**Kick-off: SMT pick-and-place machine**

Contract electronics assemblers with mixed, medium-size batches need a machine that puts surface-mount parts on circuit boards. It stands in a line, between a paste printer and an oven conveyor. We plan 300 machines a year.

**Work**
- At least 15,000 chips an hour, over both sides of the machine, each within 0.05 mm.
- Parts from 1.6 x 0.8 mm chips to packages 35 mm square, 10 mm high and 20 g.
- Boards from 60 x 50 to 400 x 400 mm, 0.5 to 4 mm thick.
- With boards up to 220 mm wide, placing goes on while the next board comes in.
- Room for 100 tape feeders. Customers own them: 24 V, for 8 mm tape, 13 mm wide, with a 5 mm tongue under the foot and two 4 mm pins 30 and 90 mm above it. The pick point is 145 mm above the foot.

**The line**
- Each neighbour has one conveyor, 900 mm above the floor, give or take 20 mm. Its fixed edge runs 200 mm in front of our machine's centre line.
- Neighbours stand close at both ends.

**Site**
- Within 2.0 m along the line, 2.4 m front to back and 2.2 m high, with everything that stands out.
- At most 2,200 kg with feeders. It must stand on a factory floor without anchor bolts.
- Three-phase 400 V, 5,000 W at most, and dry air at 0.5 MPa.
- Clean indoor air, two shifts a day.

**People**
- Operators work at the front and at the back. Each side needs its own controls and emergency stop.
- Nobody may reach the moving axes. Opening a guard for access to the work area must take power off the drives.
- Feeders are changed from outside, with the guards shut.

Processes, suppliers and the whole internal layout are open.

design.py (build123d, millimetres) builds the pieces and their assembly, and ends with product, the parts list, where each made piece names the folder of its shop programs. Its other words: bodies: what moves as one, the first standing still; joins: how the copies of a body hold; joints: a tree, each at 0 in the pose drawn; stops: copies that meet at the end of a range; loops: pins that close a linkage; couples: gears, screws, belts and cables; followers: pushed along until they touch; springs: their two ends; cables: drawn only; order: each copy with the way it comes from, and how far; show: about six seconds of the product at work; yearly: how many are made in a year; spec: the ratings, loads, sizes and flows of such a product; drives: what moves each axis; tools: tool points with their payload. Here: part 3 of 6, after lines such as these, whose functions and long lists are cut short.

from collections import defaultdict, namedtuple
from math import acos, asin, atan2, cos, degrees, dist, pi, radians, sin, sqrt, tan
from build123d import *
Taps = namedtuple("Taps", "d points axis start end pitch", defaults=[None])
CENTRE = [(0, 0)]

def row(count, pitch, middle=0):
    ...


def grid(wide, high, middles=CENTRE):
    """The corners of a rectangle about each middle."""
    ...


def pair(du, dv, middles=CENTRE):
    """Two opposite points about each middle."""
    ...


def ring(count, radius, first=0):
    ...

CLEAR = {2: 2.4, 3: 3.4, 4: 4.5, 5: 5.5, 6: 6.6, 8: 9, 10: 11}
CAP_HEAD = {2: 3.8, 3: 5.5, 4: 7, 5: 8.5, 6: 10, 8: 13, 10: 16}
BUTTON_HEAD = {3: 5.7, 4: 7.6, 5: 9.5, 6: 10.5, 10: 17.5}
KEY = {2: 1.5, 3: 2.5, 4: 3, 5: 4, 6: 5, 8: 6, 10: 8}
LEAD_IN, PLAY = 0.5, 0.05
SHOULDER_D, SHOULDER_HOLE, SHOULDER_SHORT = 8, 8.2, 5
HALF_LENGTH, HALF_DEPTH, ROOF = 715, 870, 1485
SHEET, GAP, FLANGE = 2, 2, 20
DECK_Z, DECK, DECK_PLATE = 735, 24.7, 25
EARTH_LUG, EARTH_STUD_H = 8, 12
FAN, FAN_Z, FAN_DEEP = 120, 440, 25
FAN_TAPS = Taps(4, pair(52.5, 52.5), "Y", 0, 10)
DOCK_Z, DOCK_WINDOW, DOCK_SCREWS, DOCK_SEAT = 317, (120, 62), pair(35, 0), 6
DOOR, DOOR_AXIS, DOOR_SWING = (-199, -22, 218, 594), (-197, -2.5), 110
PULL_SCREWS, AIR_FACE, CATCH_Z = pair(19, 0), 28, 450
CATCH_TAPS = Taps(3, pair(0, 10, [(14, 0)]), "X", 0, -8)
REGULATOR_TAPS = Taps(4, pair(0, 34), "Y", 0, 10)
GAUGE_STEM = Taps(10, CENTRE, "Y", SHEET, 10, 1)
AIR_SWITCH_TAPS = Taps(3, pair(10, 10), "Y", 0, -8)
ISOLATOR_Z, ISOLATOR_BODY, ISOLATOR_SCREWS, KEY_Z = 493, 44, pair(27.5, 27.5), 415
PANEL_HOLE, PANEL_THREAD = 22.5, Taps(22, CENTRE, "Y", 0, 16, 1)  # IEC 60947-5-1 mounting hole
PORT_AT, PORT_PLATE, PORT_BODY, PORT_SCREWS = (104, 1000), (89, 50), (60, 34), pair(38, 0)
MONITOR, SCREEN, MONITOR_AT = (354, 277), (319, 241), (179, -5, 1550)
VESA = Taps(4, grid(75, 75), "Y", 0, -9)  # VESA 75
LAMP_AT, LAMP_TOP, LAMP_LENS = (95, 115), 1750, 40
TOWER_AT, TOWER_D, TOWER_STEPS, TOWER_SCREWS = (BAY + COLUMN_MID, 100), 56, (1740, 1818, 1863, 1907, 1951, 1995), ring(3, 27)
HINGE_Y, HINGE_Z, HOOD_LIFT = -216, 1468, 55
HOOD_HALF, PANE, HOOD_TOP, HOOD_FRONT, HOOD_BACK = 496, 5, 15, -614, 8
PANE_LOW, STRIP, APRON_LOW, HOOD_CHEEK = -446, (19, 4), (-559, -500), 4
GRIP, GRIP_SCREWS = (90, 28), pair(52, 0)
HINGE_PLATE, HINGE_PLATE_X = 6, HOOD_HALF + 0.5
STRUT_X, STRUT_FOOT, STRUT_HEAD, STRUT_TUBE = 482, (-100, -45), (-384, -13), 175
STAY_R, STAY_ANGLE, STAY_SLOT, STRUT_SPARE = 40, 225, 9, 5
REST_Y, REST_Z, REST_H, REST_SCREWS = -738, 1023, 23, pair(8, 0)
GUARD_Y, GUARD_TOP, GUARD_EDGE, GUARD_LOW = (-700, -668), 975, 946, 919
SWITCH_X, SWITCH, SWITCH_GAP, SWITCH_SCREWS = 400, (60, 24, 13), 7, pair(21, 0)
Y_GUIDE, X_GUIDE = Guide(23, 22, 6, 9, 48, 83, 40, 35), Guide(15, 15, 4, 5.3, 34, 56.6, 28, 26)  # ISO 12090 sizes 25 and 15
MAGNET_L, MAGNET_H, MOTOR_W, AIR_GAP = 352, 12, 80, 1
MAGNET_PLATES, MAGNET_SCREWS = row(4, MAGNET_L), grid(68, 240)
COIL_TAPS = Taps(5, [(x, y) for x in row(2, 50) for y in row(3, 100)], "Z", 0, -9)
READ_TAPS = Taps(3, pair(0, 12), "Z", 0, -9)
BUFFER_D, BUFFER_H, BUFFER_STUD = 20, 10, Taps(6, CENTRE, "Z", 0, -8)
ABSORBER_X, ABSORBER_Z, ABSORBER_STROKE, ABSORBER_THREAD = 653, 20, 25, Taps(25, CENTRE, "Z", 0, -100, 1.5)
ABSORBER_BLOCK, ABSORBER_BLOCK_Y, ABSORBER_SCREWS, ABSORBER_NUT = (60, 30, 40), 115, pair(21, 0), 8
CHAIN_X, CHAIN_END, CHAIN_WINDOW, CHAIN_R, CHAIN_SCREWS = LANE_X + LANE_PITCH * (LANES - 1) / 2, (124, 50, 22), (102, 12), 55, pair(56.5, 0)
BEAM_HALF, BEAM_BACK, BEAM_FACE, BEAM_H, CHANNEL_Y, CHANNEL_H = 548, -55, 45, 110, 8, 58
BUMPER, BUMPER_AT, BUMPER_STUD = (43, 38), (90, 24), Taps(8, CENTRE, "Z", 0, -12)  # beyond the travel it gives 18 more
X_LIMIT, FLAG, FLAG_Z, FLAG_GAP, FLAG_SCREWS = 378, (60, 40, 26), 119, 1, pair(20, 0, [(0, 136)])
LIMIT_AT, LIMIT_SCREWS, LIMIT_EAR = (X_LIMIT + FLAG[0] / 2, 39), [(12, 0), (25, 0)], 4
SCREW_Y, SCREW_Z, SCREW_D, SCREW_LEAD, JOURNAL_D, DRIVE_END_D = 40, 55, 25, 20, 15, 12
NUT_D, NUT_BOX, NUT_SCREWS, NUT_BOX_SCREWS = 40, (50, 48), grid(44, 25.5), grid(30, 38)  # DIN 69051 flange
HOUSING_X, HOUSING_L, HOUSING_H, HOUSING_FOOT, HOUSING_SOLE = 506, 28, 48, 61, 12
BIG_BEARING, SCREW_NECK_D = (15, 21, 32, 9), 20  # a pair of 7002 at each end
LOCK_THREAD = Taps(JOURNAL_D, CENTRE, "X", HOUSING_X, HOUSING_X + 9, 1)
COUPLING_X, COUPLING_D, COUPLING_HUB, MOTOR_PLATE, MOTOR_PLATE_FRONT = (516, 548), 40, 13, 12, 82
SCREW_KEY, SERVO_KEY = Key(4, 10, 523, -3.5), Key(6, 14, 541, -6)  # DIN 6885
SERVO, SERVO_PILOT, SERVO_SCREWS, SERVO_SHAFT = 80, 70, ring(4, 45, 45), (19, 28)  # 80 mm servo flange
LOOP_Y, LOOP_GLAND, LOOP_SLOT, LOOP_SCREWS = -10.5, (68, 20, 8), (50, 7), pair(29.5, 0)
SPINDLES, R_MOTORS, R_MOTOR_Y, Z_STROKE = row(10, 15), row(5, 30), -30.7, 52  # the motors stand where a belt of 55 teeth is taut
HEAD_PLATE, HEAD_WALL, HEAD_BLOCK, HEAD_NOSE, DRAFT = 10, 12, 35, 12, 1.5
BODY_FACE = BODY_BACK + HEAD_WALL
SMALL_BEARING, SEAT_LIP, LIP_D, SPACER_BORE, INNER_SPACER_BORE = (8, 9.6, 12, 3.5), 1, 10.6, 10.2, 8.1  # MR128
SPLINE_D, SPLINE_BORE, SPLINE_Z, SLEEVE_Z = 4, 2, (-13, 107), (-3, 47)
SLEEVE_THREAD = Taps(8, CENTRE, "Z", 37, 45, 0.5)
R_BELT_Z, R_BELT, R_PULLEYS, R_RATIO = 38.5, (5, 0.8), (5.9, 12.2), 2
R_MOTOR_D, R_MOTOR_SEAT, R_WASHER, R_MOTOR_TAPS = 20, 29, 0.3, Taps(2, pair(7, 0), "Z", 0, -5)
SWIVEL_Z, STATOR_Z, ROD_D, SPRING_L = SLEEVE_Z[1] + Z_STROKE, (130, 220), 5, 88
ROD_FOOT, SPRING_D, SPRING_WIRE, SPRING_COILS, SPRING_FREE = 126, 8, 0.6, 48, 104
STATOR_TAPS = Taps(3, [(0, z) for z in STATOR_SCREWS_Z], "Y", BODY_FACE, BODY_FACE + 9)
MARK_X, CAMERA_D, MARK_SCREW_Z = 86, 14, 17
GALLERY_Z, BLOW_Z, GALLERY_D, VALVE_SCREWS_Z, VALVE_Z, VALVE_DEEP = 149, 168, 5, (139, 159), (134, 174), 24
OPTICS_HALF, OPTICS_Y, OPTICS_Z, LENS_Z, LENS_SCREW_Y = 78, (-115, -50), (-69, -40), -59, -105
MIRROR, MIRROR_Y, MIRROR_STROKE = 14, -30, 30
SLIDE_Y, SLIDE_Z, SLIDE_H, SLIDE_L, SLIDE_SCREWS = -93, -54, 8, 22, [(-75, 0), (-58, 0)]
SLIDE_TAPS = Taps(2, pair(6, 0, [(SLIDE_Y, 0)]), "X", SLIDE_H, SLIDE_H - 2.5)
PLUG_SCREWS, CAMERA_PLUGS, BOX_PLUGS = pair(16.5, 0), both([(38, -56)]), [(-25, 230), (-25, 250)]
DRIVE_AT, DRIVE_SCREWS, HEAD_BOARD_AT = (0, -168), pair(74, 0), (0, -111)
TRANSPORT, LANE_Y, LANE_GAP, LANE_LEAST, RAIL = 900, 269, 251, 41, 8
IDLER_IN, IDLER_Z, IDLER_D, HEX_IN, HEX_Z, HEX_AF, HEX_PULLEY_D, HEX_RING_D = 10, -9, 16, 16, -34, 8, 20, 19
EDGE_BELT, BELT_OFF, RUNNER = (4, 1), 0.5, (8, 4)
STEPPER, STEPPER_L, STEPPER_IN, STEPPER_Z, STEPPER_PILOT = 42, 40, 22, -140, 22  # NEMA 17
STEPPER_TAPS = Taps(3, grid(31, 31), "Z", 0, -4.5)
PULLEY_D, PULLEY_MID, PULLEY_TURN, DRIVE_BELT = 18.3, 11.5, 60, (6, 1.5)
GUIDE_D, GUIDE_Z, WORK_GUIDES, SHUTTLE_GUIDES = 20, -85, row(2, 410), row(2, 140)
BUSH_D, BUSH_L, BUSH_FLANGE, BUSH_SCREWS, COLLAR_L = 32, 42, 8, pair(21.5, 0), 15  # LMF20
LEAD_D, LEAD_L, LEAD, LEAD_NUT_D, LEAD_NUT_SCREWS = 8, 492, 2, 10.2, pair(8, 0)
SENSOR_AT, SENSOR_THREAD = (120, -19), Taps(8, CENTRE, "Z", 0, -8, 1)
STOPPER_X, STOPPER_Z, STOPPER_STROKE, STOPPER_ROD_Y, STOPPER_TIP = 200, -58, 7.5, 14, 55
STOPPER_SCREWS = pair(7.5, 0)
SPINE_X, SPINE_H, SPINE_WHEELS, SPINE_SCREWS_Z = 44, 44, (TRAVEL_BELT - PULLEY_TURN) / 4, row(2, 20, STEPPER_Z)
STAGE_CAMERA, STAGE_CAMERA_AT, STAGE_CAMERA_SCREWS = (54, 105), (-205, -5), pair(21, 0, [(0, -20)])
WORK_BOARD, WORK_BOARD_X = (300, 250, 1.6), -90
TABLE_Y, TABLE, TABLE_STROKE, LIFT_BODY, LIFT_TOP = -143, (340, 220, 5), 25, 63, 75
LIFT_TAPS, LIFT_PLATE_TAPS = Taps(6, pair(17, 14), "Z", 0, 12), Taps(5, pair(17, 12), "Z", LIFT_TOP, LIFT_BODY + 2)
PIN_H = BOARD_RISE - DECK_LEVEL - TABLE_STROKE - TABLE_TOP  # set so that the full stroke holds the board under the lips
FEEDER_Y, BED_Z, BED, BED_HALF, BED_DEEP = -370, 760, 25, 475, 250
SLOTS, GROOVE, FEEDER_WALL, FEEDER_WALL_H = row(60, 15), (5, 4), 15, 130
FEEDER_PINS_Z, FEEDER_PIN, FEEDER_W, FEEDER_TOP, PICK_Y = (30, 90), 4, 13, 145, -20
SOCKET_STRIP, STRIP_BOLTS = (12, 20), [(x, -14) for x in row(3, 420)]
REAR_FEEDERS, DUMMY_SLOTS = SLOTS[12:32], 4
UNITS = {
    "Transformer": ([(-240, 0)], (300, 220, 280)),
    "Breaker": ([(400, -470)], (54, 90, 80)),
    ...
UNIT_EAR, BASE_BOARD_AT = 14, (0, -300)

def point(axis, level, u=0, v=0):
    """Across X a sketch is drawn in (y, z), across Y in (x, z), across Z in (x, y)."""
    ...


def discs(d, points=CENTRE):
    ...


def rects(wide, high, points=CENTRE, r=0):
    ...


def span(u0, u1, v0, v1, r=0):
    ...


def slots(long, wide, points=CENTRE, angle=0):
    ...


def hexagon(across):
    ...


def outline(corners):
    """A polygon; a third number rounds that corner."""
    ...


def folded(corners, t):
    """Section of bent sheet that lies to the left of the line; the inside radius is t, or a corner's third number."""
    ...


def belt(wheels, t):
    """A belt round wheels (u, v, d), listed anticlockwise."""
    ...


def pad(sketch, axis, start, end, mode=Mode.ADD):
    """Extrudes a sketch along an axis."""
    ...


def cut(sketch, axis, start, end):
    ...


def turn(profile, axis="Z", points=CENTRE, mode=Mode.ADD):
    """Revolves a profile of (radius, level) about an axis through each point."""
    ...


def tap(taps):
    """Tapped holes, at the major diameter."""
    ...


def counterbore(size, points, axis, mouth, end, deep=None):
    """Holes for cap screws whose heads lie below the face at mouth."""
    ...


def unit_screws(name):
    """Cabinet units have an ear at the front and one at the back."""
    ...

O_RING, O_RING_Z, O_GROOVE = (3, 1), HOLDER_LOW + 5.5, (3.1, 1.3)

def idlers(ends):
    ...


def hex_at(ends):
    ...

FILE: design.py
# ---------------------------------------------------------------- standard parts

def make_cap_screw(d, long):
    r = CAP_HEAD[d] / 2
    with BuildPart() as part:
        turn([(0, -long), (0.38 * d, -long), (d / 2, 0.12 * d - long), (d / 2, 0), (r, 0), (r, 0.9 * d), (r - 0.1 * d, d), (0, d)])
        cut(hexagon(KEY[d]), "Z", d, 0.45 * d)
    return part.part


def make_button_screw(d, long):
    r, high = BUTTON_HEAD[d] / 2, 0.55 * d
    with BuildPart() as part:
        turn([(0, -long), (0.38 * d, -long), (d / 2, 0.12 * d - long), (d / 2, 0), (r, 0), (r, 0.15 * high), (0.82 * r, 0.58 * high), (0.45 * r, high), (0, high)])
        cut(hexagon(0.6 * d), "Z", high, 0.4 * high)
    return part.part


def make_set_screw(d, long):
    with BuildPart() as part:
        turn([(0, -long), (0.38 * d, -long), (d / 2, 0.12 * d - long), (d / 2, 0), (0, 0)])
        cut(hexagon(d / 2), "Z", 0, -0.4 * long)
    return part.part


def make_dowel(d, long):
    with BuildPart() as part:
        turn([(0, 0), (d / 2 - 0.3, 0), (d / 2, 1), (d / 2, long - 1), (d / 2 - 0.3, long), (0, long)])
    return part.part


def shoulder_thread(long, d=6):
    return Taps(d, CENTRE, "Z", -long, -long - 6)


def make_shoulder_screw(long, d=SHOULDER_D, thread=6):
    r, high = 0.8 * d, 0.65 * d
    with BuildPart() as part:
        turn([(0, -long - 6), (thread / 2, -long - 6), (thread / 2, -long), (d / 2, -long), (d / 2, 0), (r, 0), (r, high - 0.5), (r - 0.5, high), (0, high)])
        cut(hexagon(d / 2), "Z", high, high / 2)
    return part.part


def make_ring(bore, outside, wide):
    """A washer or one ring of a bearing."""
    with BuildPart() as part:
        pad(discs(outside), "Z", 0, wide)
        cut(discs(bore), "Z", 0, wide)
    return part.part


def make_inner_ring(bearing):
    return make_ring(bearing[0], bearing[1], bearing[3])


def make_outer_ring(bearing):
    return make_ring(bearing[1] + 2 * PLAY, bearing[2], bearing[3])


def make_spring_nut():
    with BuildPart() as part:
        pad(hexagon(8), "Z", 0, 4.7)
        turn([(0, 4.7), (3.75, 4.7), (3.2, 6.2), (0, 6.2)])
        cut(discs(ROD_D), "Z", 0, 6.2)
    return part.part


def pillar_threads(d, long):
    return Taps(d, CENTRE, "Z", 0, -1.5 * d), Taps(d, CENTRE, "Z", long, long - min(long - 1, 3 * d))


def make_pillar(d, long):
    stud, socket = pillar_threads(d, long)
    with BuildPart() as part:
        pad(hexagon(1.75 * d), "Z", 0, long)
        pad(discs(d), "Z", stud.start, stud.end)
        tap(socket)
    return part.part


def make_buffer():
    r, high = BUFFER_D / 2, BUFFER_H
    with BuildPart() as part:
        turn([(0, BUFFER_STUD.end), (3, BUFFER_STUD.end), (3, 0), (r, 0), (r, high, 1.5), (0, high)])
    return part.part


def make_rail_buffer():
    r, high, stud = BUMPER[0] / 2, BUMPER[1], BUMPER_STUD.d / 2
    with BuildPart() as part:
        turn([(0, BUMPER_STUD.end), (stud, BUMPER_STUD.end), (stud, 0), (r - 5, 0), (r, high / 3), (r, 2 * high / 3), (r - 5, high), (8, high), (8, 8), (0, 8)])
    return part.part


def absorber_plunger(grow=0, travel=0):
    return [(0, ABSORBER_STROKE), (4 + grow, ABSORBER_STROKE), (4 + grow, -5), (8 + grow, -5), (8 + grow, -13 - travel), (0, -13 - travel)]


def make_absorber():
    with BuildPart() as part:
        pad(discs(ABSORBER_THREAD.d), "Z", ABSORBER_THREAD.start, ABSORBER_THREAD.end)
        turn(absorber_plunger(PLAY, ABSORBER_STROKE), mode=Mode.SUBTRACT)
    return part.part


def make_absorber_rod():
    with BuildPart() as part:
        turn(absorber_plunger())
    return part.part


ABSORBER_NUT_TAP = ABSORBER_THREAD._replace(end=ABSORBER_NUT)


def make_absorber_nut():
    with BuildPart() as part:
        pad(hexagon(32), "Z", 0, ABSORBER_NUT)
        tap(ABSORBER_NUT_TAP)
    return part.part


def make_key(key):
    with BuildPart() as part:
        pad(slots(key.long, key.wide, [(key.x, 0)]), "Z", key.floor, key.floor - key.wide)
    return part.part


def make_limit_sensor():
    """It senses upward, over its origin."""
    with BuildPart() as part:
        pad(span(-6, 32, -6, 6, r=1), "Z", 0, LIMIT_EAR)
        pad(rects(12, 12, r=1), "Z", LIMIT_EAR, FLAG_Z - FLAG_GAP - BEAM_H)
        cut(discs(CLEAR[3], LIMIT_SCREWS), "Z", 0, LIMIT_EAR)
    return part.part


def make_chain_end():
    """The cables are clamped in its window."""
    wide, long, high = CHAIN_END
    with BuildPart() as part:
        pad(rects(wide, long, r=3), "Z", 0, high)
        cut(rects(*CHAIN_WINDOW, [(0, high / 2)], r=2), "Y", -long / 2, long / 2)
        cut(discs(CLEAR[4], CHAIN_SCREWS), "Z", 0, high)
    return part.part


def make_loop_gland():
    wide, high, deep = LOOP_GLAND
    with BuildPart() as part:
        pad(rects(wide, high, r=4), "X", 0, -deep)
        cut(rects(*LOOP_SLOT, r=2), "X", 0, -deep)
        cut(discs(CLEAR[3], LOOP_SCREWS), "X", 0, -deep)
    return part.part


def make_earth_stud():
    """Stud, cable lug and nut."""
    with BuildPart() as part:
        turn([(0, 0), (8, 0), (8, 1), (2.5, 1), (2.5, EARTH_STUD_H), (0, EARTH_STUD_H)])
        pad(slots(EARTH_LUG + 8, 8, [(EARTH_LUG / 2, 0)]), "Z", 1, 2)
        pad(hexagon(8), "Z", 2, 6)
        pad(discs(5.5, [(EARTH_LUG, 0)]), "Z", 2, EARTH_STUD_H)
    return part.part


def make_o_ring():
    with BuildPart() as part:
        Torus(sum(O_RING) / 2, O_RING[1] / 2)
    return part.part


def make_barrel_sensor():
    with BuildPart() as part:
        pad(discs(SENSOR_THREAD.d), "Z", SENSOR_THREAD.end, 14)
        pad(hexagon(10), "Z", 0, 3)
    return part.part


# ---------------------------------------------------------------- guides, screws and motors

def rail_section(guide, grow=0):
    half, high, race = guide.width / 2 + grow, guide.high, 0.14 * guide.width
    side = [(half, 0), (half, 0.35 * high - grow), (half - race, 0.5 * high - grow), (half - race, 0.6 * high - grow), (half, 0.75 * high - grow), (half, high + grow)]
    return outline(side + [(-u, v) for u, v in side[::-1]])


def make_guide_rail(guide, long, screws):
    with BuildPart() as part:
        pad(rail_section(guide), "X", -long / 2, long / 2)
        counterbore(guide.screw, [(x, 0) for x in screws], "Z", guide.high, 0, guide.sink)
    return part.part


def block_taps(guide):
    return Taps(guide.screw, grid(guide.pattern, guide.pattern), "Z", guide.total, guide.total - 1.5 * guide.screw - 1)


def make_guide_block(guide):
    half, skirt = guide.block_w / 2, 0.22 * guide.high
    with BuildPart() as part:
        pad(span(-half, half, skirt, guide.total), "X", -0.36 * guide.block_l, 0.36 * guide.block_l)
        pad(span(0.5 - half, half - 0.5, skirt, guide.total - 1, r=2), "X", -guide.block_l / 2, guide.block_l / 2)  # end caps and wipers
        cut(rail_section(guide, PLAY), "X", -guide.block_l, guide.block_l)
        tap(block_taps(guide))
    return part.part


def make_magnet_plate():
    with BuildPart() as part:
        pad(rects(MOTOR_W, MAGNET_L), "Z", 0, MAGNET_H / 2)
        pad(rects(56, 13, [(0, y) for y in row(22, MAGNET_L / 22)]), "Z", MAGNET_H / 2, MAGNET_H)
        cut(discs(CLEAR[5], MAGNET_SCREWS), "Z", 0, MAGNET_H)
    return part.part


def make_y_coil():
    with BuildPart() as part:
        pad(rects(MOTOR_W, 244, r=4), "Z", 0, MAGNET_H + AIR_GAP - Y_GUIDE.total)
        tap(COIL_TAPS)
    return part.part


def make_tape_scale():
    with BuildPart() as part:
        pad(rects(8, 1380), "Z", 0, 0.4)
    return part.part


def make_read_head():
    with BuildPart() as part:
        pad(rects(16, 36, r=2), "Z", 0, 1.2 - Y_GUIDE.total)
        tap(READ_TAPS)
    return part.part


SCREW_SHOULDER = HOUSING_X - 2 * BIG_BEARING[3]


def make_ball_screw():
    """Held at both ends, it whirls at 8000 rpm with the nut at one end; it runs at 6000 at most."""
    r, neck, journal, end, tip = SCREW_D / 2, SCREW_NECK_D / 2, JOURNAL_D / 2, DRIVE_END_D / 2, COUPLING_X[0] + 14
    track = HOUSING_X - HOUSING_L - 2
    half = [(r, track), (neck, track), (neck, SCREW_SHOULDER), (journal, SCREW_SHOULDER), (journal, LOCK_THREAD.end)]
    with BuildPart() as part:
        turn([(0, -LOCK_THREAD.end), *((u, -x) for u, x in half[::-1]), *half, (end, LOCK_THREAD.end), (end, tip), (0, tip)], "X")
        cut(slots(SCREW_KEY.long, SCREW_KEY.wide, [(SCREW_KEY.x, 0)]), "Z", SCREW_KEY.floor, -end)
    return part.part


def make_ball_nut():
    face = -NUT_BOX[0] / 2
    with BuildPart() as part:
        pad(discs(62), "X", face - 10, face)
        pad(rects(64, NUT_BOX[1]), "X", face - 10, face, Mode.INTERSECT)
        pad(discs(NUT_D - 0.02), "X", face, face + 55)
        cut(discs(SCREW_D + 2 * PLAY), "X", face - 10, face + 55)
        cut(discs(CLEAR[5], NUT_SCREWS), "X", face - 10, face)
    return part.part


def make_bearing_lock_nut():
    with BuildPart() as part:
        turn([(JOURNAL_D / 2, HOUSING_X), (10.4, HOUSING_X), (12.5, HOUSING_X + 2), (12.5, HOUSING_X + 8), (JOURNAL_D / 2, HOUSING_X + 8)], "X")
        cut(rects(3.6, 3.6, ring(4, 12.5)), "X", HOUSING_X, HOUSING_X + 8)
    return part.part


COUPLING_SLIT, COUPLING_SEAT = 1.5, 5
COUPLING_TAPS = Taps(4, [(COUPLING_X[0] + COUPLING_HUB / 2, 14.5), (COUPLING_X[1] - COUPLING_HUB / 2, 14.5)], "Y", -COUPLING_SLIT / 2, -COUPLING_D / 2)


def make_coupling():
    """Each hub has a keyway, and a slit that its screw draws shut."""
    (start, end), r, hub = COUPLING_X, COUPLING_D / 2, COUPLING_HUB
    with BuildPart() as part:
        turn([(DRIVE_END_D / 2, start), (r, start), (r, start + hub), (r - 3, start + hub), (r - 3, end - hub), (r, end - hub), (r, end), (SERVO_SHAFT[0] / 2, end),
              (SERVO_SHAFT[0] / 2, start + 15), (DRIVE_END_D / 2, start + 15)], "X")
        for key, face, inward in ((SCREW_KEY, start, 1), (SERVO_KEY, end, -1)):
            cut(span(-key.wide / 2, key.wide / 2, 0, key.floor - key.wide - 0.3), "X", face, start + 15)
            cut(span(-COUPLING_SLIT / 2, COUPLING_SLIT / 2, 0, r), "X", face, face + inward * hub)
        counterbore(4, COUPLING_TAPS.points, "Y", r, 0, r - COUPLING_SEAT)
        tap(COUPLING_TAPS)
    return part.part


def rotor(d, out, core, long, grow=0):
    """Profile of a motor's shaft and core; the motor's face is z = 0."""
    return [(0, out), (d / 2 + grow, out), (d / 2 + grow, -0.2 * long + grow), (core / 2 + grow, -0.2 * long + grow), (core / 2 + grow, -0.7 * long - grow), (0, -0.7 * long - grow)]


X_ROTOR, R_ROTOR = (*SERVO_SHAFT, 40, 122), (3, 16, 8, 40)
STEP_ROTOR, LEAD_ROTOR = (5, 24, 22, STEPPER_L), (LEAD_D, LEAD_L, 22, STEPPER_L)


def make_rotor(sizes):
    with BuildPart() as part:
        turn(rotor(*sizes))
    return part.part


def make_x_servo_rotor():
    with BuildPart() as part:
        turn(rotor(*X_ROTOR))
        cut(slots(SERVO_KEY.long, SERVO_KEY.wide, [(0, BEAM_HALF + MOTOR_PLATE - SERVO_KEY.x)], angle=90), "Y", SERVO_KEY.floor, -SERVO_SHAFT[0])
    return part.part


R_FLAT = R_ROTOR[0] / 2 - 0.4


def make_r_servo_rotor():
    with BuildPart() as part:
        turn(rotor(*R_ROTOR))
        cut(span(R_FLAT, 3, -3, 3), "Z", R_TEETH_Z[0] - 1 - R_MOTOR_SEAT, R_ROTOR[1])
    return part.part


def octagon(across, corner):
    half, short = across / 2, across / 2 - corner
    return outline([(half, -short), (half, short), (short, half), (-short, half), (-half, short), (-half, -short), (-short, -half), (short, -half)])


def make_x_servo():
    with BuildPart() as part:
        pad(rects(SERVO, SERVO, r=5), "Z", 0, -10)
        pad(octagon(SERVO - 2, 24), "Z", -10, -X_ROTOR[3])
        pad(discs(SERVO_PILOT - 0.03), "Z", 0, 3)
        pad(rects(22, 16, [(0, -30), (0, -105)], r=2), "Y", 0, 50)  # power and encoder plugs
        cut(discs(CLEAR[6], SERVO_SCREWS), "Z", 0, -10)
        turn(rotor(*X_ROTOR, PLAY), mode=Mode.SUBTRACT)
    return part.part


def make_r_servo():
    with BuildPart() as part:
        pad(discs(R_MOTOR_D), "Z", 0, -R_ROTOR[3])
        pad(discs(7), "Z", 0, 1)
        turn(rotor(*R_ROTOR, PLAY), mode=Mode.SUBTRACT)
        tap(R_MOTOR_TAPS)
    return part.part


def make_stepper(sizes):
    with BuildPart() as part:
        pad(octagon(STEPPER, 4), "Z", 0, -STEPPER_L)
        pad(discs(STEPPER_PILOT), "Z", 0, 2)
        turn(rotor(*sizes, PLAY), mode=Mode.SUBTRACT)
        tap(STEPPER_TAPS)
    return part.part


def make_lead_nut():
    with BuildPart() as part:
        turn([(LEAD_D / 2 + PLAY, -11.5), (LEAD_NUT_D / 2, -11.5), (LEAD_NUT_D / 2, 0), (11, 0), (11, 3.5), (LEAD_D / 2 + PLAY, 3.5)])
        cut(discs(CLEAR[3], LEAD_NUT_SCREWS), "Z", 0, 3.5)
    return part.part


def toothed(d, teeth, groove, start, end, flange):
    """Teeth between two flanges of 1 mm."""
    pad(discs(d), "Z", start, end)
    cut(discs(groove, ring(teeth, d / 2)), "Z", start, end)
    pad(discs(flange), "Z", start - 1, start)
    pad(discs(flange), "Z", end, end + 1)


R_TEETH_Z = (R_BELT_Z - 0.5, R_BELT_Z + R_BELT[0] + 0.5)
TEETH_Z = (PULLEY_MID - 3.5, PULLEY_MID + 3.5)
HUB_TAP = Taps(3, [(0, 4)], "Y", 7.5, 2)


def make_spindle_pulley():
    with BuildPart() as part:
        toothed(R_PULLEYS[1], 20, 1.1, *R_TEETH_Z, 14)
        pad(discs(9.4), "Z", HEAD_BLOCK - SEAT_LIP, R_TEETH_Z[0])
        cut(discs(SLEEVE_THREAD.d), "Z", HEAD_BLOCK - SEAT_LIP, SLEEVE_THREAD.end)
    return part.part


def make_r_motor_pulley():
    with BuildPart() as part:
        toothed(R_PULLEYS[0], 10, 1.1, *R_TEETH_Z, 8)
        cut(discs(R_ROTOR[0] + PLAY) & span(-3, R_FLAT + PLAY / 2, -3, 3), "Z", 0, SLEEVE_THREAD.end)
    return part.part


def timing_pulley(bore):
    toothed(PULLEY_D, 20, 1.7, *TEETH_Z, 22)
    pad(discs(15), "Z", 1, TEETH_Z[0])
    cut(bore, "Z", 0, TEETH_Z[1] + 1)
    tap(HUB_TAP)


def make_motor_pulley():
    with BuildPart() as part:
        timing_pulley(discs(STEP_ROTOR[0]))
    return part.part


def make_shaft_pulley():
    with BuildPart() as part:
        timing_pulley(hexagon(HEX_AF + PLAY))
    return part.part


def make_belt(wheels, section, axis):
    with BuildPart() as part:
        pad(belt(wheels, section[1]), axis, -section[0] / 2, section[0] / 2)
    return part.part


def make_r_belt():
    return make_belt([(0, R_MOTOR_Y, R_PULLEYS[0]), *((x, 0, R_PULLEYS[1]) for x in row(2, SPINDLES[0] - SPINDLES[1]))], R_BELT, "Z")


def make_edge_belt(ends):
    first, last = idlers(ends)
    return make_belt([(*last, IDLER_D), (*first, IDLER_D), (*hex_at(ends), HEX_PULLEY_D)], EDGE_BELT, "Y")


def make_drive_belt():
    return make_belt([(-HEX_IN, HEX_Z, PULLEY_D), (-STEPPER_IN, STEPPER_Z, PULLEY_D)], DRIVE_BELT, "Y")


def make_travel_belt():
    return make_belt([(y, 0, PULLEY_D) for y in row(2, 2 * SPINE_WHEELS)], DRIVE_BELT, "X")


EDGE_WHEEL, IDLER_THREAD = (BELT_OFF, BELT_OFF + EDGE_BELT[0]), Taps(4, CENTRE, "Z", 0, -7)


def make_idler_stud(faces):
    near, far = faces[0] - 0.1, faces[1] + 0.1
    with BuildPart() as part:
        turn([(0, IDLER_THREAD.end), (2, IDLER_THREAD.end), (2, 0), (3.5, 0), (3.5, near), (2.5, near), (2.5, far), (3.5, far), (3.5, far + 1.5), (0, far + 1.5)])
        cut(hexagon(2.5), "Z", far + 1.5, far - 0.5)
    return part.part


def make_idler_wheel(d, faces):
    with BuildPart() as part:
        pad(discs(d), "Z", *faces)
        cut(discs(5 + 2 * PLAY), "Z", *faces)
    return part.part


def make_hex_ring():
    r = HEX_RING_D / 2 + 0.01  # pressed in
    with BuildPart() as part:
        turn([(7 + PLAY, 0), (r, 0), (r, LEAD_IN - RAIL), (r - LEAD_IN, -RAIL), (7 + PLAY, -RAIL)])
    return part.part


def hex_sleeve(outer):
    turn([(0, -RAIL - 1), (8, -RAIL - 1), (8, -RAIL - 0.1), (7, -RAIL - 0.1), (7, 0.1), (7.5, 0.1), *outer, (0, outer[-1][1])])
    cut(hexagon(HEX_AF + 2 * PLAY), "Z", -RAIL - 1, RAIL)


def make_belt_pulley():
    r, (near, far) = HEX_PULLEY_D / 2, EDGE_WHEEL
    with BuildPart() as part:
        hex_sleeve([(7.5, near), (r, near), (r, far + 0.2), (r + 1, far + 0.2), (r + 1, far + 1)])
    return part.part


def make_hex_hub():
    with BuildPart() as part:
        hex_sleeve([(7.5, 7)])
        tap(HUB_TAP)
    return part.part


def make_guide_shaft(half):
    r = GUIDE_D / 2 - 0.005
    with BuildPart() as part:
        turn([(0, -half), (r - 1, -half), (r, 1 - half), (r, half - 1), (r - 1, half), (0, half)], "Y")
    return part.part


def make_ball_bushing():
    bore = GUIDE_D / 2 + 0.015
    with BuildPart() as part:
        turn([(bore, BUSH_FLANGE - BUSH_L), (BUSH_D / 2 - 0.01, BUSH_FLANGE - BUSH_L), (BUSH_D / 2 - 0.01, 0), (27, 0), (27, BUSH_FLANGE), (bore, BUSH_FLANGE)])
        counterbore(5, BUSH_SCREWS, "Z", BUSH_FLANGE, 0, 5.1)
    return part.part


COLLAR_TAP = Taps(6, [(0, COLLAR_L / 2)], "Y", BUSH_D / 2, 9)


def make_shaft_collar():
    with BuildPart() as part:
        pad(discs(BUSH_D), "Z", 0, COLLAR_L)
        cut(discs(GUIDE_D + 0.02), "Z", 0, COLLAR_L)
        tap(COLLAR_TAP)
    return part.part


ROD_TAP = Taps(3, [(0, STOPPER_ROD_Y)], "Z", STOPPER_TIP, STOPPER_TIP - 8)


def make_small_cylinder():
    with BuildPart() as part:
        pad(outline([(0, -8), (22, -8), (22, 38), (6, 38), (6, 8), (0, 8)]), "X", -11, 11)
        cut(discs(10.1, ROD_TAP.points), "Z", 10, 16 + STOPPER_STROKE)
        cut(discs(6.1, ROD_TAP.points), "Z", 10, 38)
        cut(discs(CLEAR[3], STOPPER_SCREWS), "Y", 0, 22)
    return part.part


def make_small_cylinder_rod():
    with BuildPart() as part:
        turn([(0, 10), (5, 10), (5, 16), (3, 16), (3, STOPPER_TIP), (0, STOPPER_TIP)], "Z", ROD_TAP.points)
        tap(ROD_TAP)
    return part.part


LIFT_GUIDES = pair(31, 0)


def make_lift_cylinder():
    with BuildPart() as part:
        pad(rects(90, 42, r=3), "Z", 0, LIFT_BODY)
        cut(discs(12.06, LIFT_GUIDES), "Z", 0, LIFT_BODY)
        cut(discs(25.1), "Z", 14, 22 + TABLE_STROKE)
        cut(discs(10.1), "Z", 14, LIFT_BODY)
        tap(LIFT_TAPS)
    return part.part


def make_lift_ram():
    with BuildPart() as part:
        pad(rects(88, 38, r=3), "Z", LIFT_BODY, LIFT_TOP)
        pad(discs(12, LIFT_GUIDES), "Z", 2, LIFT_BODY)
        turn([(0, 14), (12.5, 14), (12.5, 22), (5, 22), (5, LIFT_BODY), (0, LIFT_BODY)])
        tap(LIFT_PLATE_TAPS)
    return part.part


def make_support_pin():
    with BuildPart() as part:
        turn([(0, 0), (9, 0), (9, 7), (4, 10), (4, PIN_H - 15), (2, PIN_H - 12), (2, PIN_H, 0.5), (0, PIN_H)])
    return part.part


def make_stage_camera():
    """It looks upward, at parts too large for the head's own cameras."""
    wide, high = STAGE_CAMERA
    with BuildPart() as part:
        pad(span(-wide / 2, wide / 2, -wide, 0, r=3), "Z", 0, -high)
        turn([(0, 0), (24, 0), (14, -12), (0, -12)], "Z", [(0, -wide / 2)], Mode.SUBTRACT)  # ring light and lens
        cut(discs(CLEAR[4], STAGE_CAMERA_SCREWS), "Y", 0, -wide)
    return part.part

def make_work_board():
    with BuildPart() as part:
        pad(rects(*WORK_BOARD[:2], r=3), "Z", 0, WORK_BOARD[2])
    return part.part


# ---------------------------------------------------------------- the head's bought units

SPLINE_GROOVES = pair(SPLINE_D / 2, 0)
SPLINE_THREADS = Taps(SPLINE_D, CENTRE, "Z", SLEEVE_Z[0], SPLINE_Z[0]), Taps(SPLINE_D, CENTRE, "Z", SWIVEL_Z, SPLINE_Z[1])
ROD_TOP = STATOR_Z[1] + SPRING_L + 7
ROD_THREADS = Taps(4, CENTRE, "Z", ROD_FOOT, ROD_FOOT - 5), Taps(ROD_D, CENTRE, "Z", ROD_TOP - 10, ROD_TOP)
SWIVEL_TAPS = Taps(4, CENTRE, "Z", SWIVEL_Z, SPLINE_Z[1] + 0.6), Taps(4, CENTRE, "Z", ROD_FOOT, ROD_FOOT - 6)
SWIVEL_PORT_Z, SWIVEL_ELBOW_Y = SWIVEL_Z + 13, 14
SWIVEL_MOUTH = SWIVEL_PORT_Z - 7


def make_spline_sleeve():
    low, high = SLEEVE_Z
    with BuildPart() as part:
        turn([(0, low), (4.7, low), (4.7, 0), (SMALL_BEARING[0] / 2, 0), (SMALL_BEARING[0] / 2, high), (0, high)])
        cut(discs(SPLINE_D + PLAY), "Z", low, high)
        pad(discs(0.95, SPLINE_GROOVES), "Z", low, high)  # the two rows of balls
    return part.part


def make_spline_shaft():
    with BuildPart() as part:
        pad(discs(SPLINE_D), "Z", *SPLINE_Z)
        cut(discs(SPLINE_BORE), "Z", *SPLINE_Z)
        cut(discs(1, SPLINE_GROOVES), "Z", SLEEVE_Z[0], SWIVEL_Z)
    return part.part


def swivel_journal(grow=0):
    z = SWIVEL_Z + 9
    return [(2.5 + grow, z), (2.5 + grow, z + 7 - grow), (3.5 + grow, z + 7 - grow), (3.5 + grow, z + 10 + grow), (0, z + 10 + grow)]


def make_swivel_rotor():
    with BuildPart() as part:
        turn([(0, SWIVEL_Z), (4, SWIVEL_Z), (4, SWIVEL_Z + 9), *swivel_journal()])
        tap(SWIVEL_TAPS[0])
        cut(discs(SPLINE_BORE), "Z", SWIVEL_Z, SWIVEL_PORT_Z + 1.5)
        cut(discs(1.5, [(0, SWIVEL_PORT_Z)]), "Y", -3, 3)
    return part.part


def make_swivel_housing():
    with BuildPart() as part:
        pad(rects(12, 12, r=2), "Z", SWIVEL_Z + 9.1, ROD_FOOT)
        pad(rects(4, 4, [(0, SWIVEL_PORT_Z)]), "Y", 0, SWIVEL_ELBOW_Y + 2)
        pad(discs(3, [(0, SWIVEL_ELBOW_Y)]), "Z", SWIVEL_PORT_Z, SWIVEL_MOUTH)
        turn([(0, SWIVEL_Z + 9), *swivel_journal(PLAY)], mode=Mode.SUBTRACT)
        cut(discs(1.5, [(0, SWIVEL_PORT_Z)]), "Y", 0, SWIVEL_ELBOW_Y)
        cut(discs(1.8, [(0, SWIVEL_ELBOW_Y)]), "Z", SWIVEL_PORT_Z + 1, SWIVEL_MOUTH)
        tap(SWIVEL_TAPS[1])
    return part.part


def make_z_stator():
    with BuildPart() as part:
        pad(span(-7, 7, BODY_FACE, 8), "Z", *STATOR_Z)
        cut(span(BODY_FACE + 14, -12, STATOR_Z[0] + 20, STATOR_Z[1]), "X", -7, -4)  # its encoder board lies here
        cut(discs(ROD_D + PLAY), "Z", *STATOR_Z)
        tap(STATOR_TAPS)
    return part.part


def make_z_rod():
    with BuildPart() as part:
        pad(discs(ROD_D), "Z", ROD_FOOT, ROD_TOP)
        pad(discs(4), "Z", ROD_THREADS[0].start, ROD_THREADS[0].end)
    return part.part


def make_vacuum_valve():
    low, high = VALVE_Z
    with BuildPart() as part:
        pad(span(-5, 5, low, high, r=1), "Y", 0, VALVE_DEEP)
        pad(discs(7, [(0, VALVE_DEEP / 2)]), "Z", low, low - 12)  # filter
        cut(discs(CLEAR[2], [(0, z) for z in VALVE_SCREWS_Z]), "Y", 0, VALVE_DEEP)
    return part.part


FITTING_THREAD = Taps(6, CENTRE, "Z", 0, -5)


def make_hose_fitting():
    with BuildPart() as part:
        pad(hexagon(10), "Z", 0, 9)
        pad(discs(FITTING_THREAD.d), "Z", 0, FITTING_THREAD.end)
        cut(discs(3.5), "Z", 9, FITTING_THREAD.end)
    return part.part


BLOW_VALVE_L = 22


def make_blow_valve():
    with BuildPart() as part:
        pad(discs(14), "Z", 0, BLOW_VALVE_L)
        pad(discs(FITTING_THREAD.d), "Z", 0, FITTING_THREAD.end)
        cut(discs(3.5), "Z", BLOW_VALVE_L, FITTING_THREAD.end)
    return part.part


def make_part_camera():
    with BuildPart() as part:
        pad(rects(26, 26, [(0, 4)], r=2), "Y", 0, -30)
        pad(discs(CAMERA_D - 0.02), "Y", 0, OPTICS_Y[1] - OPTICS_Y[0] - 2)
    return part.part


def make_mark_camera():
    r = CAMERA_D / 2 - 0.01
    with BuildPart() as part:
        turn([(0, -6), (5, -6), (9.5, -14), (10.5, -14), (10.5, 0), (r, 0), (r, 62), (0, 62)])
    return part.part


def make_prism():
    with BuildPart() as part:
        pad(outline([(-MIRROR / 2, 0), (MIRROR / 2, 0), (MIRROR / 2, MIRROR)]), "X", -OPTICS_HALF, OPTICS_HALF)
    return part.part


def small_rail(grow=0):
    return outline([(0, -2.5 - grow), (2.6 - grow, -2.5 - grow), (3.6 - grow, -3.5 - grow), (4.8 + grow, -3.5 - grow),
                    (4.8 + grow, 3.5 + grow), (3.6 - grow, 3.5 + grow), (2.6 - grow, 2.5 + grow), (0, 2.5 + grow)])


def make_mirror_rail(base):
    """The driven one has its coils in a wider base."""
    start, end = SLIDE_Y - SLIDE_L / 2, SLIDE_Y + SLIDE_L / 2 + MIRROR_STROKE
    with BuildPart() as part:
        pad(small_rail(), "Y", start, end)
        pad(span(start - 4, end + 2, -base / 2, base / 2), "X", 0, 1.4)
        for a, b in ((start - 4, start), (end, end + 2)):
            pad(span(a, b, -5, 5), "X", 0, SLIDE_H - 1)
        counterbore(2, SLIDE_SCREWS, "X", 4.8, 0, 2.2)
    return part.part


def make_mirror_slide():
    with BuildPart() as part:
        pad(span(1.5, SLIDE_H, -8.5, 8.5), "Y", SLIDE_Y - SLIDE_L / 2, SLIDE_Y + SLIDE_L / 2)
        cut(small_rail(PLAY), "Y", SLIDE_Y - SLIDE_L, SLIDE_Y + SLIDE_L)
        tap(SLIDE_TAPS)
    return part.part


def make_plug():
    with BuildPart() as part:
        pad(rects(40, 12.5, r=1.5), "Y", 0, -1)
        pad(rects(24.4, 9.4, r=2), "Y", 5, -10)
        cut(discs(CLEAR[3], PLUG_SCREWS), "Y", 0, -1)
    return part.part


def make_head_drive():
    with BuildPart() as part:
        pad(rects(160, 44), "Z", 0, 2)
        pad(rects(136, 44, r=2), "Z", 2, 66)
        cut(rects(4, 8, [(x, -20) for x in row(15, 8)]), "Z", 45, 66)
        cut(discs(CLEAR[4], DRIVE_SCREWS), "Z", 0, 2)
    return part.part


# ---------------------------------------------------------------- feeders

FEEDER_HOOK = -BED_DEEP - SOCKET_STRIP[0]
FEEDER_BACK = [(-586, 22), (-586, 55, 20), (-560, 78, 30), (-480, 105, 40), (-425, 143, 60), (PICK_Y - 6, 143)]
HANGER_ROOT, FEEDER_SOCKET = [(-470, -20), (-452, -136)], (4, 12, 3)
TAPE_RETURN = [(-300, -125), (-300, 12, 20), (-4, 12, 20), (-4, 132, 12), (PICK_Y + 4, FEEDER_TOP + 2)]


def feeder_foot(places):
    """A tongue for the bed's groove, and two pointed pins for the wall."""
    r = (FEEDER_PIN - PLAY) / 2
    for x in places:
        pad(span(10 - BED_DEEP, -5, 0, 0.3 - GROOVE[1]), "X", x + 0.1 - GROOVE[0] / 2, x + GROOVE[0] / 2 - 0.1)
        turn([(0, 0), (r, 0), (r, 8), (r - 1, 10), (0, 10)], "Y", [(x, z) for z in FEEDER_PINS_Z])


def make_feeder_body():
    half, sprocket = FEEDER_W / 2, (PICK_Y - 23, 103)
    with BuildPart() as part:
        pad(outline([(0, 0), (0, FEEDER_TOP, 6), (PICK_Y - 6, FEEDER_TOP), *FEEDER_BACK[::-1], (-580, 6), (-490, 2), *HANGER_ROOT, (-400, -162, 20), (-325, -162, 20),
                     (FEEDER_HOOK - 12, -BED - 6), (FEEDER_HOOK + 30, -BED - 6), (FEEDER_HOOK + 30, -BED), (FEEDER_HOOK, -BED), (FEEDER_HOOK, 0)]), "X", -half, half)
        cut(folded(FEEDER_BACK, 2), "X", -half, half)
        cut(folded(TAPE_RETURN, 1.5), "X", half, half - 8.5)  # the spent tape goes round the nose, and drops out behind the bed
        feeder_foot([0])
        pad(rects(FEEDER_SOCKET[0] - 0.4, FEEDER_SOCKET[1] - 0.4, [(0, STRIP_BOLTS[0][1])]), "Y", FEEDER_HOOK, FEEDER_HOOK + FEEDER_SOCKET[2] - 0.2)  # plug
        cut(span(-230, -9, 30, 136, r=8), "X", half, 0)  # sprocket, worm, gearmotor and peeling wheel lie here
        pad(discs(64, [sprocket]), "X", 0, 2)
        pad(discs(34, [sprocket, (-200, 60)]), "X", 0, 5)
        pad(slots(130, 12, [(-92, 68)], angle=15), "X", 0, 6)
    return part.part


def make_dummy_feeder():
    """Fills empty slots, so that no hand reaches in."""
    pitch = SLOTS[1] - SLOTS[0]
    half, back = (DUMMY_SLOTS * pitch - GAP) / 2, GUARD_Y[0] - FEEDER_Y - 10
    with BuildPart() as part:
        pad(outline([(0, 0), (0, 143, 6), (back, 143, 12), (back, -BED - 6, 12), (FEEDER_HOOK + 30, -BED - 6), (FEEDER_HOOK + 30, -BED), (FEEDER_HOOK, -BED), (FEEDER_HOOK, 0)]), "X", -half, half)
        cut(span(back + 6, -6, 6, 137, r=6), "X", half, 3 - half)
        feeder_foot(row(2, (DUMMY_SLOTS - 1) * pitch))
    return part.part


def make_feeder_lever():
    with BuildPart() as part:
        pad(folded(FEEDER_BACK, 2), "X", -3, 3)
    return part.part


def make_reel_hanger():
    with BuildPart() as part:
        pad(outline([HANGER_ROOT[0], (-489, -4), (-545, -32, 60), (-582, -98, 40), (-580, -134, 15), HANGER_ROOT[1]]), "X", -3.5, 3.5)
    return part.part


def make_socket_strip():
    deep, high = SOCKET_STRIP
    with BuildPart() as part:
        pad(rects(SLOTS[-1] * 2 + 20, high, [(0, STRIP_BOLTS[0][1])]), "Y", 0, -deep)
        cut(rects(*FEEDER_SOCKET[:2], [(x, STRIP_BOLTS[0][1]) for x in SLOTS]), "Y", -deep, FEEDER_SOCKET[2] - deep)
        counterbore(4, STRIP_BOLTS, "Y", -deep, 0)  # between two sockets
    return part.part


# ---------------------------------------------------------------- fittings of the covers and consoles

STRUT_L = dist(STRUT_FOOT, STRUT_HEAD)
STRUT_OPEN = Vector(0, *STRUT_HEAD).rotate(Axis.X, -HOOD_LIFT)
STRUT_STROKE = dist(STRUT_FOOT, (STRUT_OPEN.Y, STRUT_OPEN.Z)) - STRUT_L
STRUT_PINS = (20, 16)


def strut_eye(x, face, pin):
    pad(discs(16, [(x, 0)]), "Z", face - STRUT_X - pin + 0.2, face - STRUT_X - 0.2)
    cut(discs(SHOULDER_HOLE, [(x, 0)]), "Z", -30, 30)


def make_strut_rod():
    piston = STRUT_L - STRUT_TUBE + 5 + STRUT_STROKE + STRUT_SPARE
    with BuildPart() as part:
        turn([(0, 5), (4, 5), (4, piston), (7, piston), (7, piston + 8), (0, piston + 8)], "X")
        strut_eye(0, HINGE_PLATE_X, STRUT_PINS[0])
    return part.part


def make_strut_tube():
    mouth, end = STRUT_L - STRUT_TUBE, STRUT_L - 14
    with BuildPart() as part:
        turn([(4.05, mouth), (9, mouth), (9, end), (4, end), (4, STRUT_L - 5), (0, STRUT_L - 5), (0, end - 4), (7.05, end - 4), (7.05, mouth + 5), (4.05, mouth + 5)], "X")
        strut_eye(STRUT_L, HOOD_HALF - HOOD_CHEEK, STRUT_PINS[1])
    return part.part


def make_hood_rest():
    with BuildPart() as part:
        pad(rects(30, REST_H, r=2), "X", 0, -14)
        counterbore(4, REST_SCREWS, "X", -14, 0, 6)
    return part.part


def make_hood_switch():
    """The switch and its coded actuator have the same case."""
    with BuildPart() as part:
        pad(rects(*SWITCH[:2], r=2), "Z", 0, SWITCH[2])
        counterbore(4, SWITCH_SCREWS, "Z", SWITCH[2], 0, 5)
    return part.part


GRIP_TAPS = Taps(3, GRIP_SCREWS, "Y", SHEET, SHEET + 5)


def make_hood_grip():
    with BuildPart() as part:
        pad(rects(116, GRIP[1] + 6, r=3), "Y", GRIP_TAPS.start, GRIP_TAPS.end)
        pad(rects(GRIP[0] - 0.6, GRIP[1] - 0.6, r=3), "Y", -0.5, 18)
        cut(rects(GRIP[0] - 6, GRIP[1] - 6, r=3), "Y", -0.5, 16)
        tap(GRIP_TAPS)
    return part.part


KNUCKLES = row(7, 50, (DOOR[2] + DOOR[3]) / 2)


def door_leaf(side, knuckles):
    low, high, inside = KNUCKLES[0] - 24, KNUCKLES[-1] + 24, SHEET - DOOR_AXIS[1]
    pad(outline([(0, 2.2), (side * 1.5, 2.2), (side * 1.5, inside), (side * 13, inside), (side * 13, inside + 1), (0, inside + 1)]), "Z", low, high)
    for z in knuckles:
        pad(discs(4), "Z", z - 24.9, z + 24.9)
        pad(span(0, side * 1.5, 0, 2.5), "Z", z - 24, z + 24)


def make_fixed_leaf():
    with BuildPart() as part:
        door_leaf(-1, KNUCKLES[::2])
        pad(discs(2), "Z", KNUCKLES[0], KNUCKLES[-1])
        for z in KNUCKLES[::2]:  # the open door meets these fins
            pad(Rot(0, 0, -DOOR_SWING) * span(1.4, 5.5, 0, -DOOR_AXIS[1]), "Z", z - 20, z + 20)
    return part.part


def make_door_leaf():
    with BuildPart() as part:
        door_leaf(1, KNUCKLES[1::2])
        cut(discs(2.1), "Z", KNUCKLES[0], KNUCKLES[-1])
    return part.part


def make_door_pull():
    with BuildPart() as part:
        pad(rects(48, 29, r=2), "Y", 0, -2)
        pad(rects(28.4, 22.4, r=1), "Y", 0, 12)
        cut(rects(24, 18, r=1), "Y", -2, 10)
        cut(discs(CLEAR[3], PULL_SCREWS), "Y", 0, -2)
    return part.part


def make_door_catch():
    with BuildPart() as part:
        pad(outline([(-36, 0), (-3, 0), (0, 3), (0, 24), (-36, 24)]), "Z", -17, 17)
        tap(CATCH_TAPS)
    return part.part


GAUGE_PORT = GAUGE_STEM._replace(start=0)


def make_air_regulator():
    with BuildPart() as part:
        pad(rects(50, 84, r=4), "Y", 0, 46)
        turn([(0, -130), (12, -130), (19, -115), (19, -42), (17, -42), (17, 80, 3), (0, 80)], "Z", [(0, 24)])
        tap(REGULATOR_TAPS)
        tap(GAUGE_PORT)
    return part.part


def make_gauge_case():
    with BuildPart() as part:
        turn([(0, GAUGE_STEM.end), (5, GAUGE_STEM.end), (5, 0), (27.5, 0), (27.5, -22, 1.5), (22, -22), (22, -18), (0, -18)], "Y")
    return part.part


def make_gauge_dial():
    with BuildPart() as part:
        pad(discs(44), "Y", -18, -19)
        pad(slots(22, 1.6, [(2, 6)], angle=70), "Y", -19, -20)
    return part.part


def make_pressure_switch():
    with BuildPart() as part:
        pad(rects(30, 30, r=2), "Y", 0, -22)
        cut(rects(22, 14, [(0, 3)]), "Y", -22, -21)
        tap(AIR_SWITCH_TAPS)
    return part.part


def make_isolator():
    with BuildPart() as part:
        pad(rects(66, 66, r=4), "Y", 0, -3)
        pad(rects(ISOLATOR_BODY, ISOLATOR_BODY, r=4), "Y", 0, 55)
        cut(discs(CLEAR[4], ISOLATOR_SCREWS), "Y", 0, -3)
    return part.part


def make_isolator_knob():
    with BuildPart() as part:
        turn([(0, -3), (30, -3), (30, -11, 2), (0, -11)], "Y")
        pad(slots(58, 14, angle=90), "Y", -11, -26)
    return part.part


def panel_fitting(front):
    """A stem for a 22.5 hole, behind the profile that shows."""
    turn([(0, 40), (10, 40), (10, PANEL_THREAD.end), (11, PANEL_THREAD.end), (11, 0), *front, (0, front[-1][1])], "Y")


def make_push_button():
    with BuildPart() as part:
        panel_fitting([(13, 0), (13, -5, 1), (10, -5), (10, -8, 1.5)])
    return part.part


def make_stop_button():
    with BuildPart() as part:
        panel_fitting([(14, 0), (14, -12), (10, -12), (10, -18), (20, -18), (20, -28, 5), (10, -31)])
    return part.part


def make_key_switch():
    with BuildPart() as part:
        panel_fitting([(13, 0), (13, -4), (9, -4), (9, -9, 1)])
        cut(rects(2, 9), "Y", -9, 0)
    return part.part


def make_inlet():
    with BuildPart() as part:
        panel_fitting([(15, 0), (15, -6), (12, -6), (12, -22, 3)])
        cut(discs(14), "Y", -22, 40)
    return part.part


def make_lamp_pole():
    with BuildPart() as part:
        panel_fitting([(16, 0), (16, -5), (11, -8), (11, ROOF + LAMP_LENS - LAMP_TOP)])
    return part.part


def make_lamp_lens():
    with BuildPart() as part:
        turn([(0, ROOF + LAMP_LENS - LAMP_TOP), (11, ROOF + LAMP_LENS - LAMP_TOP), (11, ROOF - LAMP_TOP, 3), (0, ROOF - LAMP_TOP)], "Y")
    return part.part


RING_NUT = PANEL_THREAD._replace(end=5)


def make_ring_nut():
    with BuildPart() as part:
        pad(discs(28), "Y", 0, RING_NUT.end)
        cut(discs(2, ring(8, 14.3)), "Y", 0, RING_NUT.end)
        tap(RING_NUT)
    return part.part


def make_port_panel():
    with BuildPart() as part:
        pad(rects(*PORT_PLATE, r=3), "Y", 0, -2)
        pad(rects(*PORT_BODY, r=1), "Y", 0, 22)
        cut(rects(13, 6, [(-15, 8), (-15, -6)]), "Y", -2, 8)
        cut(discs(12, [(16, 0)]), "Y", -2, 8)
        cut(discs(CLEAR[4], PORT_SCREWS), "Y", 0, -2)
    return part.part


def make_monitor():
    with BuildPart() as part:
        pad(rects(*MONITOR, r=4), "Y", -50, -30)
        extrude(Plane.XZ.offset(30) * rects(320, 240, r=20), 26, dir=(0, 1, 0), taper=30)
        cut(rects(200, 104, r=3), "Y", -8, 0)
        pad(rects(168, 96, r=3), "Y", -8, 0)
        cut(span(-100, 100, -MONITOR[1] / 2, -75), "Y", -30, 0)  # the bay for its plugs
        cut(rects(SCREEN[0] + 2.4, SCREEN[1] + 2.4), "Y", -50, -46)
        tap(VESA)
    return part.part


def make_screen():
    with BuildPart() as part:
        pad(rects(*SCREEN), "Y", -48, -46)
    return part.part


def make_keyboard():
    with BuildPart() as part:
        pad(rects(282, 130, r=5), "Z", 0, 10)
        pad(rects(16, 16, [(x, y) for x in row(14, 19) for y in row(6, 19)]), "Z", 10, 15)
    return part.part


def make_mouse():
    with BuildPart() as part:
        pad(slots(105, 62), "Z", 0, 38)
        fillet(part.edges().group_by(Axis.Z)[-1], 26)
    return part.part


def make_tower_pole():
    top, r = TOWER_STEPS[0] - ROOF, TOWER_D / 2
    with BuildPart() as part:
        turn([(8, 0), (35, 0), (35, 5), (17, 5), (14, 22), (11, 22), (11, top - 14), (r, top), (r, TOWER_STEPS[1] - ROOF), (0, TOWER_STEPS[1] - ROOF), (0, top), (8, top)])
        cut(discs(CLEAR[4], TOWER_SCREWS), "Z", 0, 5)
    return part.part


def make_tower_tier(tier):
    low, high, r = TOWER_STEPS[tier] - ROOF, TOWER_STEPS[tier + 1] - ROOF, TOWER_D / 2
    with BuildPart() as part:
        turn([(0, low), (r - 1, low), (r, low + 1), (r, high - 1), (r - 1, high), (0, high)])
        if high == TOWER_STEPS[-1] - ROOF:  # the buzzer sounds through slots in the cap
            for angle in row(6, 30):
                cut(Rot(0, 0, angle) * rects(12, 5, pair(r, 0)), "Z", high - 26, high - 8)
    return part.part


def make_fan():
    with BuildPart() as part:
        pad(rects(FAN, FAN, r=6), "Y", 0, FAN_DEEP)
        cut(discs(FAN - 5), "Y", 0, FAN_DEEP)
        pad(discs(44), "Y", 0, FAN_DEEP - 2)
        for angle in (0, 90):
            pad(slots(FAN - 2, 5, angle=angle), "Y", 0, 3)
        pad(discs(34, ring(7, 38)), "Y", 10, 12)
        tap(FAN_TAPS)
    return part.part


def make_dock_buffer():
    with BuildPart() as part:
        pad(outline([(0, -28), (0, 28), (-26, 28, 22), (-26, -28, 22)]), "X", -56, 56)
        counterbore(6, DOCK_SCREWS, "Y", -26, 0, 26 - DOCK_SEAT)
    return part.part


def make_cabinet_unit(name):
    wide, deep, high = UNITS[name][1]
    with BuildPart() as part:
        pad(rects(min(wide, 60), deep + 2 * UNIT_EAR, r=2), "Z", 0, 2)
        cut(discs(CLEAR[5], unit_screws(name)), "Z", 0, 2)
        if name == "Transformer":
            pad(rects(wide, deep), "Z", 0, 20)
            pad(rects(wide, deep / 2), "Z", 20, high)
            pad(rects(wide / 3 - 8, deep - 20, [(x, 0) for x in row(3, wide / 3)], r=30), "Z", 60, high - 50)
        elif name == "Vacuum pump":
            pad(rects(wide - 60, deep), "Z", 0, 25)
            pad(discs(125, [(0, 85)]), "X", -wide / 2, wide / 2)
            pad(rects(80, 100, pair(wide / 2 - 40, 0), r=12), "Z", 85, high)
        else:
            pad(rects(wide, deep, r=2), "Z", 0, high)
            cut(rects(wide - 12, 12, pair(0, deep / 2 - 12)), "Z", high, high - 8)  # terminals
    return part.part


# ---------------------------------------------------------------- where each copy goes, in the order of assembly

PLACES, BODIES = defaultdict(list), defaultdict(list)
ORDER, JOINS, JOINTS, STOPS, LOOPS, COUPLES, DRIVES, SPRINGS, TOOLS, FOLLOWERS = ([] for _ in range(10))
FRAME_STUDS, BONDS = {}, []
WAYS = {sign + axis: Vector(point(axis, int(sign + "1"))) for axis in "XYZ" for sign in "+-"}


def facing(way, at=(0, 0, 0)):
    """Turns a piece's z toward way; a lying piece keeps its y upward."""
    across = WAYS["+X"] if way[1] == "Z" else WAYS["+Z"].cross(WAYS[way])
    return Plane(at, across, WAYS[way]).location


def on_face(way, level, points):
    return [facing(way, point(way[1], level, u, v)) for u, v in points]


def rounded(vector):
    return [round(v, 4) for v in vector]


class Station:
    """A frame of reference on one body, at which pieces are fitted one step after another."""

    def __init__(self, place, body, steps):
        self.place, self.body, self.steps = place, body, steps

    def at(self, *where):
        return Station(self.place * (Pos(*where) if len(where) == 3 else where[0]), self.body, self.steps)

    def on(self, body):
        return Station(self.place, body, self.steps)

    def aside(self):
        """The same place on a bench, for a group that is built first."""
        return Station(self.place, self.body, [])

    def spot(self, *xyz):
        return rounded((self.place * Pos(*xyz)).position)

    def way(self, way):
        return rounded((self.place * Pos(WAYS[way])).position - self.place.position)

    def copy(self, piece, place=Location()):
        PLACES[piece].append(self.place * place)
        BODIES[self.body].append(f"{piece}-{len(PLACES[piece])}")
        return BODIES[self.body][-1]

    def step(self, copies, way, travel):
        self.steps.append({"put": copies, "from": self.way(way), "travel": travel} if self.steps else {"put": copies})
        return copies

    def put(self, piece, way, travel, place=Location()):
        return self.step([self.copy(piece, place)], way, travel)[0]

    def many(self, piece, way, travel, places):
        return self.step([self.copy(piece, place) for place in places], way, travel)

    def unit(self, pieces, way, travel, place=Location()):
        """A bought unit; a piece that moves comes with its body."""
        parts = [(piece, self.body) if isinstance(piece, str) else piece for piece in pieces]
        return self.step([self.on(body).copy(piece, place) for piece, body in parts], way, travel)

    def wind(self, piece, place):
        self.steps.append({"put": [self.copy(piece, place)], "in_place": "wound"})
        return self.steps[-1]["put"][0]

    def screws(self, piece, way, level, points):
        """The heads bear at level, and look toward way."""
        return self.many(piece, way, int(piece.rpartition("x")[2]) + 6, on_face(way, level, points))

    def screws_under_deck(self, piece, points, aside=0):
        """They are handed in through the windows of the base."""
        self.screws(piece, "-Z", DECK_Z - DECK - self.place.position.Z, points)
        self.steps[-1] = {"put": self.steps[-1]["put"], "path": [[0, 0, -170]] + [[aside, 0, 0]] * bool(aside)}

    def bring(self, bench, name, way, travel):
        self.steps.append({"group": name, "steps": bench.steps})
        self.step(["@" + name], way, travel)

    def joint(self, name, kind, way, limits=None, at=(0, 0, 0), **more):
        JOINTS.append({"name": name, "type": kind, "on": self.body, "moves": name, "at": self.spot(*at), "axis": self.way(way), **({"range": list(limits)} if limits else {}), **more})
        return self.on(name)

    def loop(self, other, way, at=(0, 0, 0), **more):
        LOOPS.append({"between": [self.body, other], "at": self.spot(*at), "axis": self.way(way), **more})


def join(kind, copy, *others):
    JOINS.extend([copy, other, kind] for other in others)


def stop(joint, at, *between):
    STOPS.append({"joint": joint, "at": at, "between": list(between)})


def couple(follows, drive, between, **how):
    COUPLES.append({"follows": follows, "drive": drive, "between": list(between), **how})


def drive(joint, by, rated, peak, speed):
    DRIVES.append({"joint": joint, "by": list(by), "rated": rated, "peak": peak, "speed": speed})


MACHINE = Station(Location(), "frame", ORDER)
HALVES = {"front": MACHINE, "rear": MACHINE.at(Rot(0, 0, 180))}
OTHER = {"front": "rear", "rear": "front"}


def earth_stud(station, host, way, *at):
    """It is welded on before the paint; returns its place."""
    join("weld", station.put("Earth stud", way, 15, facing(way, at)), host)
    return station.at(facing(way, at))


def bond(stud, *frame_stud, loop=None):
    BONDS.append((stud, FRAME_STUDS[frame_stud], loop))
